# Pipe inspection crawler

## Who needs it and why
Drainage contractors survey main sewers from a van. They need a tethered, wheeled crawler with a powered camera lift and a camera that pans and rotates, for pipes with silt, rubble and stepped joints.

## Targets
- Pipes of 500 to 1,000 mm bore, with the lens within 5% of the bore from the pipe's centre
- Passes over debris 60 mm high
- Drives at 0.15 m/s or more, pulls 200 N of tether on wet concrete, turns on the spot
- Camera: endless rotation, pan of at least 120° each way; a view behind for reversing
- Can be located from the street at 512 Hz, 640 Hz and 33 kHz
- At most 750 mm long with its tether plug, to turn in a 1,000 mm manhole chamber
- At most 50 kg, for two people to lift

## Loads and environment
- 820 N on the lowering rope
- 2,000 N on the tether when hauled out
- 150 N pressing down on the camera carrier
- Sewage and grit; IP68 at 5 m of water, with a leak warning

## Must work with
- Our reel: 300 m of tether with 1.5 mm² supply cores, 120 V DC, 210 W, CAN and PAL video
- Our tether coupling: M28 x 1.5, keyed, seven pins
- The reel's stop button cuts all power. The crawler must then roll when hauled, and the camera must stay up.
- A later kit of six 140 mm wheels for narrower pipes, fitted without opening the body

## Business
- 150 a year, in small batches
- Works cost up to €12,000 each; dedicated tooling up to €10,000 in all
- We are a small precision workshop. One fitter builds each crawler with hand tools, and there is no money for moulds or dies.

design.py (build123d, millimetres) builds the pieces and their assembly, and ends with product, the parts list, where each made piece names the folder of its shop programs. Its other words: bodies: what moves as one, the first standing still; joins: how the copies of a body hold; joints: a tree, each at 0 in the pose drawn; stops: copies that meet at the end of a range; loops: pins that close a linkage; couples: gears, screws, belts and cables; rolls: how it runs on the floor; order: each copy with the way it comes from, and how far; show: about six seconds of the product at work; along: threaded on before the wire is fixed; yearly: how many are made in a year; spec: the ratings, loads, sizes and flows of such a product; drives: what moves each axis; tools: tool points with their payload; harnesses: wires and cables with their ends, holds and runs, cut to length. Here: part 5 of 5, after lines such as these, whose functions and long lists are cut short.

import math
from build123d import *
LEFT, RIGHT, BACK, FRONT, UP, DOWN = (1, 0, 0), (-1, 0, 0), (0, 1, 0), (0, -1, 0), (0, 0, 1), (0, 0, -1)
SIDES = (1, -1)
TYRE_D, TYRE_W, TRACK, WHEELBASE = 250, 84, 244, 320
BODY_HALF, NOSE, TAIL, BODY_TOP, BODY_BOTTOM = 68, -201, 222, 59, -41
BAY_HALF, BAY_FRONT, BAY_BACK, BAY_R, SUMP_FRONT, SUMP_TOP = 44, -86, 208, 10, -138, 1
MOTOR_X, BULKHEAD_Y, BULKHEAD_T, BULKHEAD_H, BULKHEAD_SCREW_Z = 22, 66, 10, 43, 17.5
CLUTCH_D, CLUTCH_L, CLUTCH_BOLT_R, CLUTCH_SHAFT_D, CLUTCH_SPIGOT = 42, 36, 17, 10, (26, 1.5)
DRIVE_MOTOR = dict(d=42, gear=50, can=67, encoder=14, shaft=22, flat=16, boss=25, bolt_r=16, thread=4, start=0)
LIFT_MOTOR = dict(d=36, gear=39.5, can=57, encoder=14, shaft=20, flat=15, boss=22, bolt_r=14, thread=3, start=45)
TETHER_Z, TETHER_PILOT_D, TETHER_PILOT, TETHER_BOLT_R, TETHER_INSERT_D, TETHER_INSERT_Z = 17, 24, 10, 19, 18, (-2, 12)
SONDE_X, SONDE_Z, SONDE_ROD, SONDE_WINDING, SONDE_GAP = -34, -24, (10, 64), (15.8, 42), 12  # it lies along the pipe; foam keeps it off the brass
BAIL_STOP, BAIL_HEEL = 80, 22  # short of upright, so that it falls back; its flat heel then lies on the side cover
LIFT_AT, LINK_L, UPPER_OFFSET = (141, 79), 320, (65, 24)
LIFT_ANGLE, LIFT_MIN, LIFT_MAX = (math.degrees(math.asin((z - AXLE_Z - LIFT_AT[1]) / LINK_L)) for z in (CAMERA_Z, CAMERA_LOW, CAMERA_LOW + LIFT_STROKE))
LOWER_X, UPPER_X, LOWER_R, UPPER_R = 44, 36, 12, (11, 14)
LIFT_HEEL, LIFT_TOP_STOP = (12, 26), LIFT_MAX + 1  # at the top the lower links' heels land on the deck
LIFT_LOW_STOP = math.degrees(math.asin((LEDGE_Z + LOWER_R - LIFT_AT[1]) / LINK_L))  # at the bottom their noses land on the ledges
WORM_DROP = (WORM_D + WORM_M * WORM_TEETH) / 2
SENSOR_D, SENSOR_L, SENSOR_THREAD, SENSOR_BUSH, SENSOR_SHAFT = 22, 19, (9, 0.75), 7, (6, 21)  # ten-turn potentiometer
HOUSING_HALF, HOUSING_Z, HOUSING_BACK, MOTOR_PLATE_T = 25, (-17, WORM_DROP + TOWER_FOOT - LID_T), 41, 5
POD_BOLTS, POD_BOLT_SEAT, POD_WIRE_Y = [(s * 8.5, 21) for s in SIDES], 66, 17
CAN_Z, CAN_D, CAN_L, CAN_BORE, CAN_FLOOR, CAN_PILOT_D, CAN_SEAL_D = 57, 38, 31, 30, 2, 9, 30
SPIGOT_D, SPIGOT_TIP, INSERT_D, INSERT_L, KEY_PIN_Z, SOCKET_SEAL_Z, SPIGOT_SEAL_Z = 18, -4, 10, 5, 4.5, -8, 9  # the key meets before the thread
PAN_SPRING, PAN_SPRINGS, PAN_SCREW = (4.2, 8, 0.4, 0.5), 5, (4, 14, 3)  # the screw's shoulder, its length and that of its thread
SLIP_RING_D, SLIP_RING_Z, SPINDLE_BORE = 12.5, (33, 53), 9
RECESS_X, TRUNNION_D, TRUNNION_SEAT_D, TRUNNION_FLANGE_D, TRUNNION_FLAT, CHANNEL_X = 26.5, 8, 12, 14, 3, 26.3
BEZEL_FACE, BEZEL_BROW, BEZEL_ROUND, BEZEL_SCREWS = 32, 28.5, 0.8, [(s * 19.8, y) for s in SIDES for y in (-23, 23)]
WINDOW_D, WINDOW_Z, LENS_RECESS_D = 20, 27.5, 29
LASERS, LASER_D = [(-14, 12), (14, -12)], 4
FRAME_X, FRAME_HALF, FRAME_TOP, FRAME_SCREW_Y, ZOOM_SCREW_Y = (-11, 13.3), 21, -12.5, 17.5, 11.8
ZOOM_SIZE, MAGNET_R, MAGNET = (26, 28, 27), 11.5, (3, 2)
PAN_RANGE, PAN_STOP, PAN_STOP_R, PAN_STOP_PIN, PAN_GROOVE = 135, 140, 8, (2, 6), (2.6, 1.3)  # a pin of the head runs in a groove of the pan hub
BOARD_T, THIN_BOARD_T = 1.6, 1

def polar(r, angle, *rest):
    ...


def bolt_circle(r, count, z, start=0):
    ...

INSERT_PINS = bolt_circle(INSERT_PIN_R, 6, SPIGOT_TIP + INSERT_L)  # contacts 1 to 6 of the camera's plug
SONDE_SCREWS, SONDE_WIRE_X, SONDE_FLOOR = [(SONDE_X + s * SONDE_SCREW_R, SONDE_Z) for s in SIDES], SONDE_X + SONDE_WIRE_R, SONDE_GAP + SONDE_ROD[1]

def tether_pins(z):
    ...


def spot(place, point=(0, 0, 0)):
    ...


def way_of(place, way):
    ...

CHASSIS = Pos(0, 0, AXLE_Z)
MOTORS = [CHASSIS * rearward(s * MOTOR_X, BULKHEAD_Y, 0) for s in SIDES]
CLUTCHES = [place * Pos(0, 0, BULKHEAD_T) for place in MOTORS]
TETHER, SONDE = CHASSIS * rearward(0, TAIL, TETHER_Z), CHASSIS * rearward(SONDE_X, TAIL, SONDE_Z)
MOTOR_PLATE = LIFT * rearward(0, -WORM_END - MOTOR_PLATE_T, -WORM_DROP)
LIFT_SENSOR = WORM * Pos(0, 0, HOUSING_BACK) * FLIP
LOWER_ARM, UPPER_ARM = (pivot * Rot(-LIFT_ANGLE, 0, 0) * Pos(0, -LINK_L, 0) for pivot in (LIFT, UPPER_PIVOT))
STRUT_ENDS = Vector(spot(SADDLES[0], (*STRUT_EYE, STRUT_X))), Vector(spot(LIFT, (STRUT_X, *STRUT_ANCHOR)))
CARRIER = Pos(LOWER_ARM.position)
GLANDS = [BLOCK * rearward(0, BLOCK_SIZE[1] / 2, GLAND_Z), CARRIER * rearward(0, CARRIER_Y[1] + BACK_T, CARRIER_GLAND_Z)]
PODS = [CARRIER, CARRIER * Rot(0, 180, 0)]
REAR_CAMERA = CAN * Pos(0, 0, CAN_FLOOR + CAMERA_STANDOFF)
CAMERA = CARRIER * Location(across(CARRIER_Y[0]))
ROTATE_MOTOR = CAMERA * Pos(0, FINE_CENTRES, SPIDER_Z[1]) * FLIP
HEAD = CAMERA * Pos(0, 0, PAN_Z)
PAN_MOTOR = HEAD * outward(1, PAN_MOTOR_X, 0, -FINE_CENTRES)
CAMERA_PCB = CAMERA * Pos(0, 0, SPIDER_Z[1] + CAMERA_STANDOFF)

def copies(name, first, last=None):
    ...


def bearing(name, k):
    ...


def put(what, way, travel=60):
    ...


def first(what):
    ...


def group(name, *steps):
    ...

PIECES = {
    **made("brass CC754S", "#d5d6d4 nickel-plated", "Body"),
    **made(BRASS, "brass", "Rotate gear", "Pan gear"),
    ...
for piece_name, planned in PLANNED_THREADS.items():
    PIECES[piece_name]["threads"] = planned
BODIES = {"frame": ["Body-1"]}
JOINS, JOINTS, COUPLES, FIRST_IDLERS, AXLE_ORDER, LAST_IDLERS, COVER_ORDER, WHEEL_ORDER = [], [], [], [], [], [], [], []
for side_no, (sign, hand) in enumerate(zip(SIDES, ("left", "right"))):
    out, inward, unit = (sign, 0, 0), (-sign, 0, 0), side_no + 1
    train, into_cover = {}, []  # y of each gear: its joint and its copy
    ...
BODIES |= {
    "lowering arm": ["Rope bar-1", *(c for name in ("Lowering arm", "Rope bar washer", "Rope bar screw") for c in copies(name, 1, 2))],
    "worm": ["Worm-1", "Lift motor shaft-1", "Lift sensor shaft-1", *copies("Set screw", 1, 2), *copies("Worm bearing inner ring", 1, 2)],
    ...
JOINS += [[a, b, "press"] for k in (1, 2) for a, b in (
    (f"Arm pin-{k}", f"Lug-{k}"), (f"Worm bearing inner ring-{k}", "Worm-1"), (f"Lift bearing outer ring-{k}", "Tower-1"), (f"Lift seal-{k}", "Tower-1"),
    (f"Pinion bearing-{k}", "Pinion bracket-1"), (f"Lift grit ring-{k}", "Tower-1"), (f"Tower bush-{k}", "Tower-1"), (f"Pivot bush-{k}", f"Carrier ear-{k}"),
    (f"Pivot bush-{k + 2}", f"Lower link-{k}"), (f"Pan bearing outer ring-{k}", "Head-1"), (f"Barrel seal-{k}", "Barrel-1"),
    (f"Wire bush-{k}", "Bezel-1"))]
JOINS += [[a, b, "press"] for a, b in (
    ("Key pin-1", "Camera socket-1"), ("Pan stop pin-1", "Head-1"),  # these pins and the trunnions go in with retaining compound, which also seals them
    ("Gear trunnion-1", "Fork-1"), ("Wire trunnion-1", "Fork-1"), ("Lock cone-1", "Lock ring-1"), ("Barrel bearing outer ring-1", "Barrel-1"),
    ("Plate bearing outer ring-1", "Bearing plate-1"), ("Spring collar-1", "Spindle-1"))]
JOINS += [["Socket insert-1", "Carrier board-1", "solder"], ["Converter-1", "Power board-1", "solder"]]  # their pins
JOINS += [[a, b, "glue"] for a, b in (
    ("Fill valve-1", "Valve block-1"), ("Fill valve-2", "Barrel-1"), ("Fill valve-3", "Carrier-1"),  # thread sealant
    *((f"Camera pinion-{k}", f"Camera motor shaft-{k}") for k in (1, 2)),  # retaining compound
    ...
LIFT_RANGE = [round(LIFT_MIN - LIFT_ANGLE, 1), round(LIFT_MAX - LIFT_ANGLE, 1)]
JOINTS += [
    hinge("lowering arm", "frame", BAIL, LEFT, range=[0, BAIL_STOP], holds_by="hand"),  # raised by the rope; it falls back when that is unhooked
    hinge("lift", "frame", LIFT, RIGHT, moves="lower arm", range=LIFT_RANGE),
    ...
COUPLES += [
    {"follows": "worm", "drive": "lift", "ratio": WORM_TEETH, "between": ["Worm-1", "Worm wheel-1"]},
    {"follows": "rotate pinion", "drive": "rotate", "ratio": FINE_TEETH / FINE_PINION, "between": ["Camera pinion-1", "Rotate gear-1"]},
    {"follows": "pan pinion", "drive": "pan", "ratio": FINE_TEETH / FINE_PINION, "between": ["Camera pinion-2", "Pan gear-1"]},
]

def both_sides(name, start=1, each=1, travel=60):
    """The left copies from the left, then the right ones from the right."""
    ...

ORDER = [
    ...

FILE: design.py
    group("camera", first("Barrel-1"), put(bearing("Barrel", 1), FRONT), put("Barrel seal-1", BACK), put("Barrel seal-2", BACK),
          group("spindle", first("Spindle-1"), put("Rotate gear-1", FRONT), put("Rotate clutch spring-1", FRONT), put("Spring collar-1", FRONT),
                put(["Slip ring stator-1", "Slip ring rotor-1"], FRONT), put("Plug insert-1", BACK)),
          put("@spindle", FRONT, 90),
          group("rotate drive", first("Bearing plate-1"), put(bearing("Plate", 1), BACK), put(["Camera motor-1", "Camera motor shaft-1"], FRONT),
                put(copies("Camera motor screw", 1, 2), BACK), put("Camera pinion-1", BACK)),
          put("@rotate drive", FRONT), put(copies("Camera standoff", 3, 5), FRONT), put("Ring magnet-1", FRONT), put("Camera board-1", FRONT),
          put(copies("Camera board screw", 1, 3), FRONT), put("Barrel O-ring-1", FRONT), put("Fill valve-2", DOWN), put("Valve plug-1", DOWN),
          group("fork", first("Fork-1"),
                group("head", first("Head-1"), put(bearing("Pan", 1), LEFT), put(bearing("Pan", 2), RIGHT), *both_sides("Pan back-up ring"), *both_sides("Pan seal"),
                      group("optics", first("Head frame-1"), put(["Camera motor-2", "Camera motor shaft-2"], RIGHT), put(copies("Camera motor screw", 3, 4), LEFT),
                            put("Camera pinion-2", LEFT), put("Zoom block-1", FRONT), put(copies("Zoom screw", 1, 2), BACK), put("Head board-1", UP),
                            put(copies("Head board screw", 1, 2), UP)),
                      put("@optics", FRONT), put(copies("Head frame screw", 1, 2), FRONT),
                      group("pan gear", first("Pan hub-1"), put(copies("Pan magnet", 1, 3), LEFT), put("Pan gear-1", RIGHT)), put("@pan gear", FRONT),
                      put("Pan stop pin-1", LEFT), *both_sides("Thrust washer")),
                put("@head", FRONT, 80), put("Gear trunnion-1", LEFT), put("Wire trunnion-1", RIGHT),
                *(put(c, LEFT) for c in copies("Pan clutch spring", 1, PAN_SPRINGS)), put("Pan clutch screw-1", LEFT), put("Bezel O-ring-1", FRONT),
                group("bezel", first("Bezel-1"), put("Lens window-1", FRONT), *(put(copies(name, 1, 2), FRONT) for name in ("Laser", "Wire bush", "LED strip board", "LED window"))),
                put("@bezel", FRONT), put(copies("Bezel screw", 1, 4), FRONT)),
          put("@fork", FRONT), put(copies("Fork screw", 1, 4), BACK, 90),
          *(step for k, s in enumerate(SIDES, 1) for step in (
              group(f"pan cap {k}", first(f"Pan cap-{k}"), put(f"Pan cap O-ring-{k}", (-s, 0, 0))), put(f"@pan cap {k}", (s, 0, 0)))),
          group("lock", first("Lock ring-1"), put("Lock cone-1", BACK)), put("@lock", BACK, 80), put("Snap ring-1", BACK), put("Plug O-ring-2", BACK)),
    put("@camera", FRONT), *WHEEL_ORDER, group("tether plug", first(["Tether plug-1", "Tether nut-1"]), put("Plug O-ring-1", FRONT)), put("@tether plug", BACK, 90),
]


# ---------------------------------------------------------------- wiring
#
# Rail    Source                                   Feeds
# 120 V   reel, unearthed, over the tether; 4 A    the converter: 210 W at most, which is 2 A and leaves 104 V after 300 m
# 24 V    isolated converter, 8.3 A                wheel and lift motors; behind fuses the clutches (1 A), sonde (0.5 A) and elevator cable (1.5 A)
# 12 V    carrier board, 2.5 A                     lamp pods, rear camera; through the slip ring the camera's motors, zoom block, LEDs and lasers
# 3.3 V   a regulator beside each controller       controllers, encoders, pressure, tilt and Hall sensors
#
# Load or sensor                Driver or input                          Harness
# wheel motors and encoders     drive board U1, U2; J2, J3               Left motor, Right motor
# lift motor and encoder        drive board U3; J4                       Lift motor
# lift potentiometer            drive board J8                           Lift sensor
# clutches                      drive board Q1, Q2; J5, J6               Left clutch, Right clutch
# sonde, on and off             drive board Q3                           Main, Sonde
# lamp pods, rear camera        carrier board Q1, Q2, U4; J2, J3, J4     Upper lamps, Lower lamps, Rear camera
# rotate motor                  camera board U5; J3                      Rotate motor
# pan motor, LEDs, lasers       head board U1, Q1, Q2; J3, J4            Pan motor, Bezel
# The supply returns on a core of its own. The screens of the pairs are the ground of CAN and video, and carry none of its current.
# The stop button at the reel cuts the 120 V: all motors stop, the clutches let go so that the tether can haul the crawler back, and the worm holds the lift.


def socket(board_copy, ref, **more):
    return {"board": board_copy, "ref": ref, **more}


def wire_end(on, by, place, point, out, row=LEFT, **more):
    return {"on": on, "by": by, "at": spot(place, point), "out": way_of(place, out), "row": way_of(place, row), **more}


def hold(place, point, along, **how):
    return {**how, "at": spot(place, point), "along": way_of(place, along)}


def via(place, *points):
    return [spot(place, p) for p in points]


def wires(a, b, *cores, first_pin=1):
    """One wire for each (net, size and colour, amps), pin to pin."""
    return [[net, f"{a}.{first_pin + k}", f"{b}.{k + 1}", size, amps] for k, (net, size, amps) in enumerate(cores)]


def sized(size, *cores):
    return [(net, f"{size} {colour}", amps) for net, colour, amps in cores]


def lead(name, after, a, b, run, cores, cover=None, **holds):
    """A harness without branches."""
    way = ["a", *run, "b"]
    return {"name": name, "after": after, "ends": {"a": a, "b": b}, "holds": holds, "runs": [{"via": way, "cover": cover} if cover else way], "wires": wires("a", "b", *cores)}


def motor_cores(m, amps):
    return (sized("AWG24 silicone", (f"{m}_M1", "red", amps), (f"{m}_M2", "white", amps))
            + sized("AWG28 PTFE", ("GND", "black", SIGNAL), ("+3V3", "blue", SIGNAL), (f"{m}_A", "yellow", SIGNAL), (f"{m}_B", "green", SIGNAL)))


def camera_cores(size, amps, *data):
    return sized(size, ("+12V", "red", amps), ("GND", "black", amps), (data[0], "yellow", SIGNAL), (data[1], "green", SIGNAL), ("VIDEO", "white", SIGNAL), ("GND", "grey", SIGNAL))


def pair(size, plus, minus, amps):
    return sized(size, (plus, "red", amps), (minus, "black", amps))


SIGNAL = 0.02
BUS_HIGH, BUS_LOW, VID_P, VID_N = ("CANH", "yellow", SIGNAL), ("CANL", "green", SIGNAL), ("VID+", "white", SIGNAL), ("VID-", "grey", SIGNAL)
SUPPLY_CORES, LINK_CORES = [("+120V", "red", 2), ("RETURN", "blue", 2)], [BUS_HIGH, BUS_LOW, ("GND", "black", SIGNAL), VID_P, VID_N]
ARM_CORES = [("+24V_ARM", "red", 1.1), ("GND", "black", 1.1), BUS_HIGH, BUS_LOW, VID_P, VID_N]
MOTOR_SOCKETS = [(0, 0, -m["gear"] - m["can"] - m["encoder"] - 4) for m in (DRIVE_MOTOR, LIFT_MOTOR)]
TETHER_PINS = {str(k): spot(TETHER, p) for k, p in enumerate(tether_pins(TETHER_INSERT_Z[0]), 1)}
PAST_THE_LENS = via(HEAD, (-10, 21, 16), (-15, 8, 14), (-15, -12, 14))  # on the side away from the pan gear
PAN_COIL = via(HEAD, *[(-RECESS_X - 2.4 - 0.6 * k, *polar(7.5, 80 * k - 45)) for k in range(6)])  # under the right pan cap
SPINDLE_COIL = via(CAMERA, *[polar(3, 60 * k, 6 + 1.1 * k) for k in range(21)])  # the leads are soldered to the insert outside the spindle, and then twisted in
SERVICE_LOOP = via(CAMERA, (-17, -1, 67), (-9, -4, 69), (-3, -12, 66), (-8, -19, 63), (-17, -16, 62), (-22, -8, 65), (-24, -2, 72))  # lets the fork stand 45 off for plugging
SONDE_LEADS = (SONDE_WINDING[0] / 2 - 1.4, 0, SONDE_GAP + (SONDE_ROD[1] - SONDE_WINDING[1]) / 2)
ARM_CABLE_D = 4.5
ARM_CABLE_X = LOWER_X - ARM_CABLE_D / 2 - 0.1


def camera_pins(points):
    return {str(k): spot(CAMERA, p) for k, p in enumerate(points, 1)}


def cores_of(cores):
    return [[net, str(k), str(k), colour, amps] for k, (net, colour, amps) in enumerate(cores, 1)]


HARNESSES = [
    {"name": "Tether", "after": "@tether plug",
     "ends": {"plug": wire_end("Tether insert-1", "M23 7", TETHER, (0, 0, 100), UP, drawn="Tether plug-1"), "reel": {"by": "open", "at": spot(TETHER, (0, -45, 430)), "out": [0, -1, -0.2]}},
     "runs": [["plug", 335, "reel"]],
     "cables": [{"kind": "7x0.25 screened twisted pair robot cable with aramid braid", "d": 8, "from": "plug", "to": "reel",
                 "cores": cores_of([(net, f"{colour} 1.5 mm2", amps) for net, colour, amps in SUPPLY_CORES] + LINK_CORES)}]},
    {"name": "Inlet", "after": "Tether insert-1",
     "ends": {"a": wire_end("Tether insert-1", "solder", TETHER, (0, 0, TETHER_INSERT_Z[0]), DOWN, pins=TETHER_PINS),
              "supply": socket("Power board-1", "J1", after="@tether socket"), "link": socket("Power board-1", "J4", after="@tether socket")},
     "holds": {"tail": hold(CHASSIS, (4, BAY_BACK - 1.8, -14), DOWN, by="tape", on="Body-1", after="@tether socket"),
               "wall": hold(CHASSIS, (4, BULKHEAD_Y + 5, -BULKHEAD_H / 2 - 1.8), FRONT, by="tape", on="Bulkhead-1", after="@tether socket"),
               "motor": hold(CHASSIS, (8, -40, -17.8), FRONT, by="tape", on="Drive motor-1", after="@tether socket")},
     "runs": [{"via": ["a", 45, "tail", 150, *via(CHASSIS, (4, 190, -27)), "wall", 115, "motor"], "cover": "twisted"},
              {"via": ["motor", 80, *via(CHASSIS, (28, -85, -36)), "supply"], "cover": "twisted"}, {"via": ["motor", 75, *via(CHASSIS, (0, -80, -31)), "link"], "cover": "twisted"}],
     "wires": wires("a", "supply", *sized("AWG22 PTFE", *SUPPLY_CORES)) + wires("a", "link", *sized("AWG26 PTFE", *LINK_CORES), first_pin=3)},
    lead("Sonde", "@sonde", wire_end("Sonde coil-1", "lead", SONDE, SONDE_LEADS, DOWN, BACK, pitch=1), socket("Power board-1", "J3"),
         [58, *via(CHASSIS, (SONDE_WIRE_X, TAIL + 2, SONDE_Z), (SONDE_WIRE_X, BAY_BACK - 2, SONDE_Z)), "tail", 150, *via(CHASSIS, (-4, 190, -27)), "wall", 115, "motor", 80,
          *via(CHASSIS, (-14, -82, -30))], pair("AWG28 PTFE", "+24V_SONDE", "SONDE", 0.15), "twisted",
         tail=hold(CHASSIS, (-13, BAY_BACK - 0.9, SONDE_Z), LEFT, by="tape", on="Body-1"),
         wall=hold(CHASSIS, (-4, BULKHEAD_Y + 5, -BULKHEAD_H / 2 - 0.9), FRONT, by="tape", on="Bulkhead-1"),
         motor=hold(CHASSIS, (-8, -40, -16.6), FRONT, by="tape", on="Drive motor-2")),
    lead("Main", "Board screw-4", socket("Power board-1", "J2"), socket("Drive board-1", "J1"),
         [105, *via(CHASSIS, (-30, -92, -37), (-12, -78, -30), (0, -80, -12)), "wall", 62, *via(CHASSIS, (0, -79, 52))],
         [*sized("AWG26 PTFE", ("SONDE", "violet", 0.15), BUS_HIGH, VID_P), *2 * sized("AWG22 PTFE", ("+24V", "red", 3.5)),
          *sized("AWG26 PTFE", ("TEMP", "blue", SIGNAL), BUS_LOW, VID_N), *2 * sized("AWG22 PTFE", ("GND", "black", 3.5))], "twisted",
         wall=hold(CHASSIS, (0, BAY_FRONT + 2, 12), UP, by="tape", on="Body-1")),
    *(lead(f"{hand} motor", "@drive unit", wire_end(f"Drive motor-{k}", "JST XH 6", MOTORS[k - 1], MOTOR_SOCKETS[0], DOWN, keyed="label"),
           socket("Drive board-1", f"J{k + 1}", after="Board screw-4", keyed="label"),
           [75, *via(CHASSIS, (s * MOTOR_X, -81, 10), (s * MOTOR_X, -80, 25), (s * MOTOR_X, -77, 50))], motor_cores(hand[0], 2)) for k, s, hand in ((1, 1, "Left"), (2, -1, "Right"))),
    *(lead(f"{hand} clutch", "Drive board-1", wire_end(f"Clutch-{k}", "lead", CLUTCHES[k - 1], (0, -CLUTCH_D / 2, 8), FRONT, pitch=1.2),
           socket("Drive board-1", f"J{k + 4}", keyed="label"),
           [70, *via(CHASSIS, (s * 28, 78, 34)), "wall", 100, *via(CHASSIS, (s * 40, -20, 46), (s * 38, -52, 50))], pair("AWG26 silicone", "+24V_COILS", f"{hand[0]}_COIL", 0.25),
           wall=hold(CHASSIS, (s * (BAY_HALF - 1.1), 30, 38), FRONT, by="tape", on="Body-1")) for k, s, hand in ((1, 1, "Left"), (2, -1, "Right"))),
    lead("Lift motor", "Drive board-1", wire_end("Lift motor-1", "JST XH 6", MOTOR_PLATE, MOTOR_SOCKETS[1], DOWN, keyed="label"), socket("Drive board-1", "J4", keyed="label"),
         [90, *via(CHASSIS, (0, -35, 44), (12, -46, 50), (23, -32, 53))], motor_cores("LIFT", 1)),
    lead("Lift sensor", "Set screw-2", wire_end("Lift sensor-1", "solder", LIFT_SENSOR, (0, -SENSOR_D / 2, -SENSOR_L / 2), FRONT, UP, pitch=5),
         socket("Drive board-1", "J8", after="Deck O-ring-1"), [55, *via(CHASSIS, (24, 188, 42)), "housing", 95, "motor", 150, *via(CHASSIS, (28, 20, 44), (36, -20, 52))],
         sized("AWG28 PTFE", ("+3V3", "red", SIGNAL), ("LIFT_POS", "yellow", SIGNAL), ("GND", "black", SIGNAL)), "twisted",
         housing=hold(CHASSIS, (HOUSING_HALF + 1, 150, 48), FRONT, by="tape", on="Worm housing-1"),
         motor=hold(CHASSIS, (LIFT_MOTOR["d"] / 2 + 0.8, 58, LIFT_AT[1] - WORM_DROP), FRONT, by="tape", on="Lift motor-1")),

    {"name": "Elevator", "after": "Carrier O-ring-1",
     "ends": {"body": socket("Drive board-1", "J7", fitted_in_place=True, after="Deck O-ring-1"), "carrier": socket("Carrier board-1", "J1"),
              "low": hold(GLANDS[0], (0, 0, -4), UP, by="strip"), "high": hold(GLANDS[1], (0, 0, -4), DOWN, by="strip", body="carrier")},
     "holds": {"deck": hold(GLANDS[0], (0, 0, 15.5), UP, by="Cable gland-1", after="Pivot screw-4"),
               "tie": hold(LOWER_ARM, (ARM_CABLE_X, 215, 5), FRONT, tie="Lower link-1", after="Pivot screw-4"),
               "back": hold(GLANDS[1], (0, 0, 15.5), DOWN, by="Cable gland-2", after="Carrier back screw-4")},
     "runs": [["body", 130, *via(CHASSIS, (-26, -8, 52), (-31, 20, 30), (-31, 42, 40), (-26, 26, 62)), "low"],
              ["low", 19.5, "deck", 140, *via(CHASSIS, (8, 95, 82)), "tie", 225, "back", 19.5, "high"], ["high", 25, "carrier"]],
     "wires": wires("body", "low", *sized("0.14 mm2", *ARM_CORES)) + wires("high", "carrier", *sized("0.14 mm2", *ARM_CORES)),
     "cables": [{"kind": "3x2x0.14 screened twisted pair robot cable", "d": ARM_CABLE_D, "from": "low", "to": "high", "cores": cores_of(ARM_CORES)}]},
    *(lead(f"{which} lamps", f"Lamp board-{k}", socket(f"Lamp board-{k}", "J1", out=list(BACK)), socket("Carrier board-1", f"J{k + 1}", after="Pod screw-4", keyed="label"),
           [85, *via(PODS[k - 1], (0, 10, CAN_Z - 2), (1, POD_WIRE_Y - 1, 45), (1, POD_WIRE_Y + 1, 22), (3, 25, 16))], pair("AWG28 PTFE", "+12V", f"LAMP>LAMP_{channel}", 0.5))
      for k, which, channel in ((1, "Upper", "A"), (2, "Lower", "B"))),
    lead("Rear camera", "Rear camera-1", wire_end("Rear camera-1", "lead", REAR_CAMERA, (0, 0, 0), DOWN, pitch=1),
         socket("Carrier board-1", "J4", fitted_in_place=True, after="Pod screw-4"),
         [85, *via(CARRIER, (0, 22, CAN_Z), (-1, POD_WIRE_Y + 1, 45), (-1, POD_WIRE_Y + 1, 22), (-3, 25, 16))],
         pair("AWG28 PTFE", "+12V", "GND", 0.2) + sized("AWG28 PTFE", ("REAR", "white", SIGNAL))),
    lead("Slip ring stator", "Slip ring rotor-1",
         wire_end("Plug insert-1", "solder", CAMERA, (0, 0, SPIGOT_TIP + INSERT_L), UP, pins=camera_pins(INSERT_PINS)),
         wire_end("Slip ring stator-1", "lead", CAMERA, (0, 0, SLIP_RING_Z[0]), DOWN, pins=camera_pins(bolt_circle(1.5, 6, SLIP_RING_Z[0]))),
         [78, *SPINDLE_COIL], camera_cores("AWG28 PTFE", 0.75, "CANH", "CANL")),
    lead("Slip ring rotor", "Camera board screw-3", wire_end("Slip ring rotor-1", "lead", CAMERA_PCB, (0, 0, THIN_BOARD_T), UP, BACK, pitch=0.9), socket("Camera board-1", "J1"),
         [31, *via(CAMERA, (2, -1, 68), (8, -2, 72))], camera_cores("AWG28 PTFE", 0.75, "CANH", "CANL")),
    lead("Rotate motor", "Camera board screw-3", wire_end("Camera motor-1", "solder", ROTATE_MOTOR, (0, 0.9, -25.5), BACK, pitch=8), socket("Camera board-1", "J3"),
         [26, *via(CAMERA, (3, 10, 72), (10, 11, 70))], pair("AWG30 PTFE", "ROT_M1", "ROT_M2", 0.2)),
    # tacked in the fork's channel, which stays open to the gas, and taped in the head; between these the loose wires lie in a coil that opens and closes as the head pans
    {"name": "Head", "after": "Head board screw-2",
     "ends": {"a": socket("Camera board-1", "J2", fitted_in_place=True, after="Wire trunnion-1"), "b": socket("Head board-1", "J1", out=list(UP))},
     "holds": {**{name: hold(CAMERA, (-CHANNEL_X, 0, z), UP, by="glue", on="Fork-1", after="Wire trunnion-1") for name, z in (("mouth", 80.5), ("channel", 108.5))},
               "tape": hold(HEAD, (-14.4, 10, 0), BACK, by="tape", on="Zoom block-1")},
     "runs": [{"via": ["a", 70, *SERVICE_LOOP, "mouth"], "cover": "twisted"}, {"via": ["mouth", 28, "channel"], "cover": "shrink"},
              ["channel", 96, *PAN_COIL, *via(HEAD, (-32, 3.5, 4), (-29, 0, 0), (-19, 0, 0)), "tape", 17, "b"]],
     "wires": wires("a", "b", *camera_cores("AWG30 silicone", 0.6, "TX", "RX"))},
    lead("Zoom block", "Head board screw-2", wire_end("Zoom block-1", "lead", HEAD, (-8, 12, FRAME_TOP + ZOOM_SIZE[2]), UP, pitch=1), socket("Head board-1", "J2", out=list(UP)),
         [16, *via(HEAD, (-8, 18, 18.5))], pair("AWG30 PTFE", "+12V", "GND", 0.17) + sized("AWG30 PTFE", ("VIDEO", "white", SIGNAL), ("ZOOM", "yellow", SIGNAL))),
    lead("Pan motor", "Head board screw-2", wire_end("Camera motor-2", "solder", PAN_MOTOR, (0, 0.9, -25.8), BACK, pitch=8), socket("Head board-1", "J3", out=list(UP)),
         [35, *via(HEAD, (-14.5, 8, -12), (-13.5, 18, -12), (-8, 20.5, -11))], pair("AWG30 PTFE", "PAN_M1", "PAN_M2", 0.2)),
    {"name": "Bezel", "after": "Bezel O-ring-1",
     "ends": {"board": socket("Head board-1", "J4", out=list(UP)), **{f"strip{k}": socket(f"LED strip board-{k}", "J1", out=list(BACK)) for k in (1, 2)},
              **{f"laser{k}": wire_end(f"Laser-{k}", "lead", HEAD, (x, y, BEZEL_FACE - 10.3), DOWN, BACK, pitch=1) for k, (x, y) in enumerate(LASERS, 1)}},
     "runs": [["board", 60, *via(HEAD, (3, 20, -5), (10, 20, -5), (9, 20, 10)), "strip1"], ["board", 58, *via(HEAD, (-2, 21, 0), (-8, 21, 3), (-15, 15, 8)), "laser1"],
              ["board", 90, *PAST_THE_LENS, *via(HEAD, (-9, -20, 9)), "strip2"], ["board", 105, *PAST_THE_LENS, *via(HEAD, (0, -17, 15), (10, -16, 16.5)), "laser2"]],
     "wires": [w for k, (to, minus, amps) in enumerate((("strip1", "LEDS", 0.14), ("strip2", "LEDS", 0.14), ("laser1", "LASERS", SIGNAL), ("laser2", "LASERS", SIGNAL)))
               for w in wires("board", to, *pair("AWG32 PTFE", "+12V", minus, amps), first_pin=2 * k + 1)]},
]

product = {
    "name": "Pipe inspection crawler",
    "yearly": 150,
    "pieces": PIECES,
    "bodies": BODIES,
    "joins": JOINS,
    "joints": JOINTS,
    "stops": [*({"joint": "lowering arm", "at": angle, "between": ["Lowering arm-1", "Side cover-1"]} for angle in (0, BAIL_STOP)),
              {"joint": "lift", "at": round(LIFT_LOW_STOP - LIFT_ANGLE, 1), "between": ["Lower link-1", "Body-1"]},
              {"joint": "lift", "at": round(LIFT_TOP_STOP - LIFT_ANGLE, 1), "between": ["Lower link-1", "Deck lid-1"]},
              *({"joint": "pan", "at": s * PAN_STOP, "between": ["Pan stop pin-1", "Pan hub-1"]} for s in SIDES)],
    "loops": [{"between": ["upper arm", "carrier"], "at": spot(UPPER_ARM), "axis": list(LEFT)},
              {"between": ["spring rod", "frame"], "at": list(STRUT_ENDS[1]), "axis": list(LEFT)}],
    "couples": COUPLES,
    "drives": [  # the bridges' current limits set the peaks; on the camera's axes the slip clutches do
        {"joint": "left wheels", "by": ["Drive motor-1", "Drive motor shaft-1"], "rated": 18, "peak": 24, "speed": 90},
        {"joint": "right wheels", "by": ["Drive motor-2", "Drive motor shaft-2"], "rated": 18, "peak": 24, "speed": 90},
        {"joint": "lift", "by": ["Lift motor-1", "Lift motor shaft-1"], "rated": 20, "peak": 25, "speed": 12},
        {"joint": "rotate", "by": ["Camera motor-1", "Camera motor shaft-1"], "rated": 0.22, "peak": 0.4, "speed": 45},
        {"joint": "pan", "by": ["Camera motor-2", "Camera motor shaft-2"], "rated": 0.22, "peak": 0.4, "speed": 45},
    ],
    "tools": [{"on": "Lens window-1", "at": spot(HEAD, (0, 0, WINDOW_Z)), "payload_kg": 0}],  # it carries only its own camera and lamps
    "rolls": {"along": list(FRONT), "wheels": [["left front axle", "Tyre-1"], ["left wheels", "Tyre-2"], ["right front axle", "Tyre-3"], ["right wheels", "Tyre-4"]]},
    "harnesses": HARNESSES,
    "order": ORDER,
    "show": [
        {"move": {"roll": 250, "lift": LIFT_RANGE[0]}, "seconds": 1.5},
        {"light": True, "seconds": 0.3},
        {"move": {"lift": LIFT_RANGE[1]}, "seconds": 1.5},
        {"move": {"pan": 90}, "seconds": 0.8},
        {"move": {"rotate": 360}, "seconds": 2},
        {"move": {"pan": 0, "lift": 0, "roll": 0}, "seconds": 1.5},
    ],
    "spec": {"grams": 41000, "size": [TRACK + TYRE_W, None, None], "volts": 120, "watts": 210, "ip": 68,
             "loads": [{"on": "Rope bar-1", "newtons": 820, "way": list(BACK)},  # twice its weight on the rope, along the lowering arm
                       {"on": "Tether plug-1", "newtons": 2000, "way": list(BACK)},  # hauled out of the pipe
                       {"on": "Carrier-1", "newtons": 150, "way": list(DOWN)}]},
}
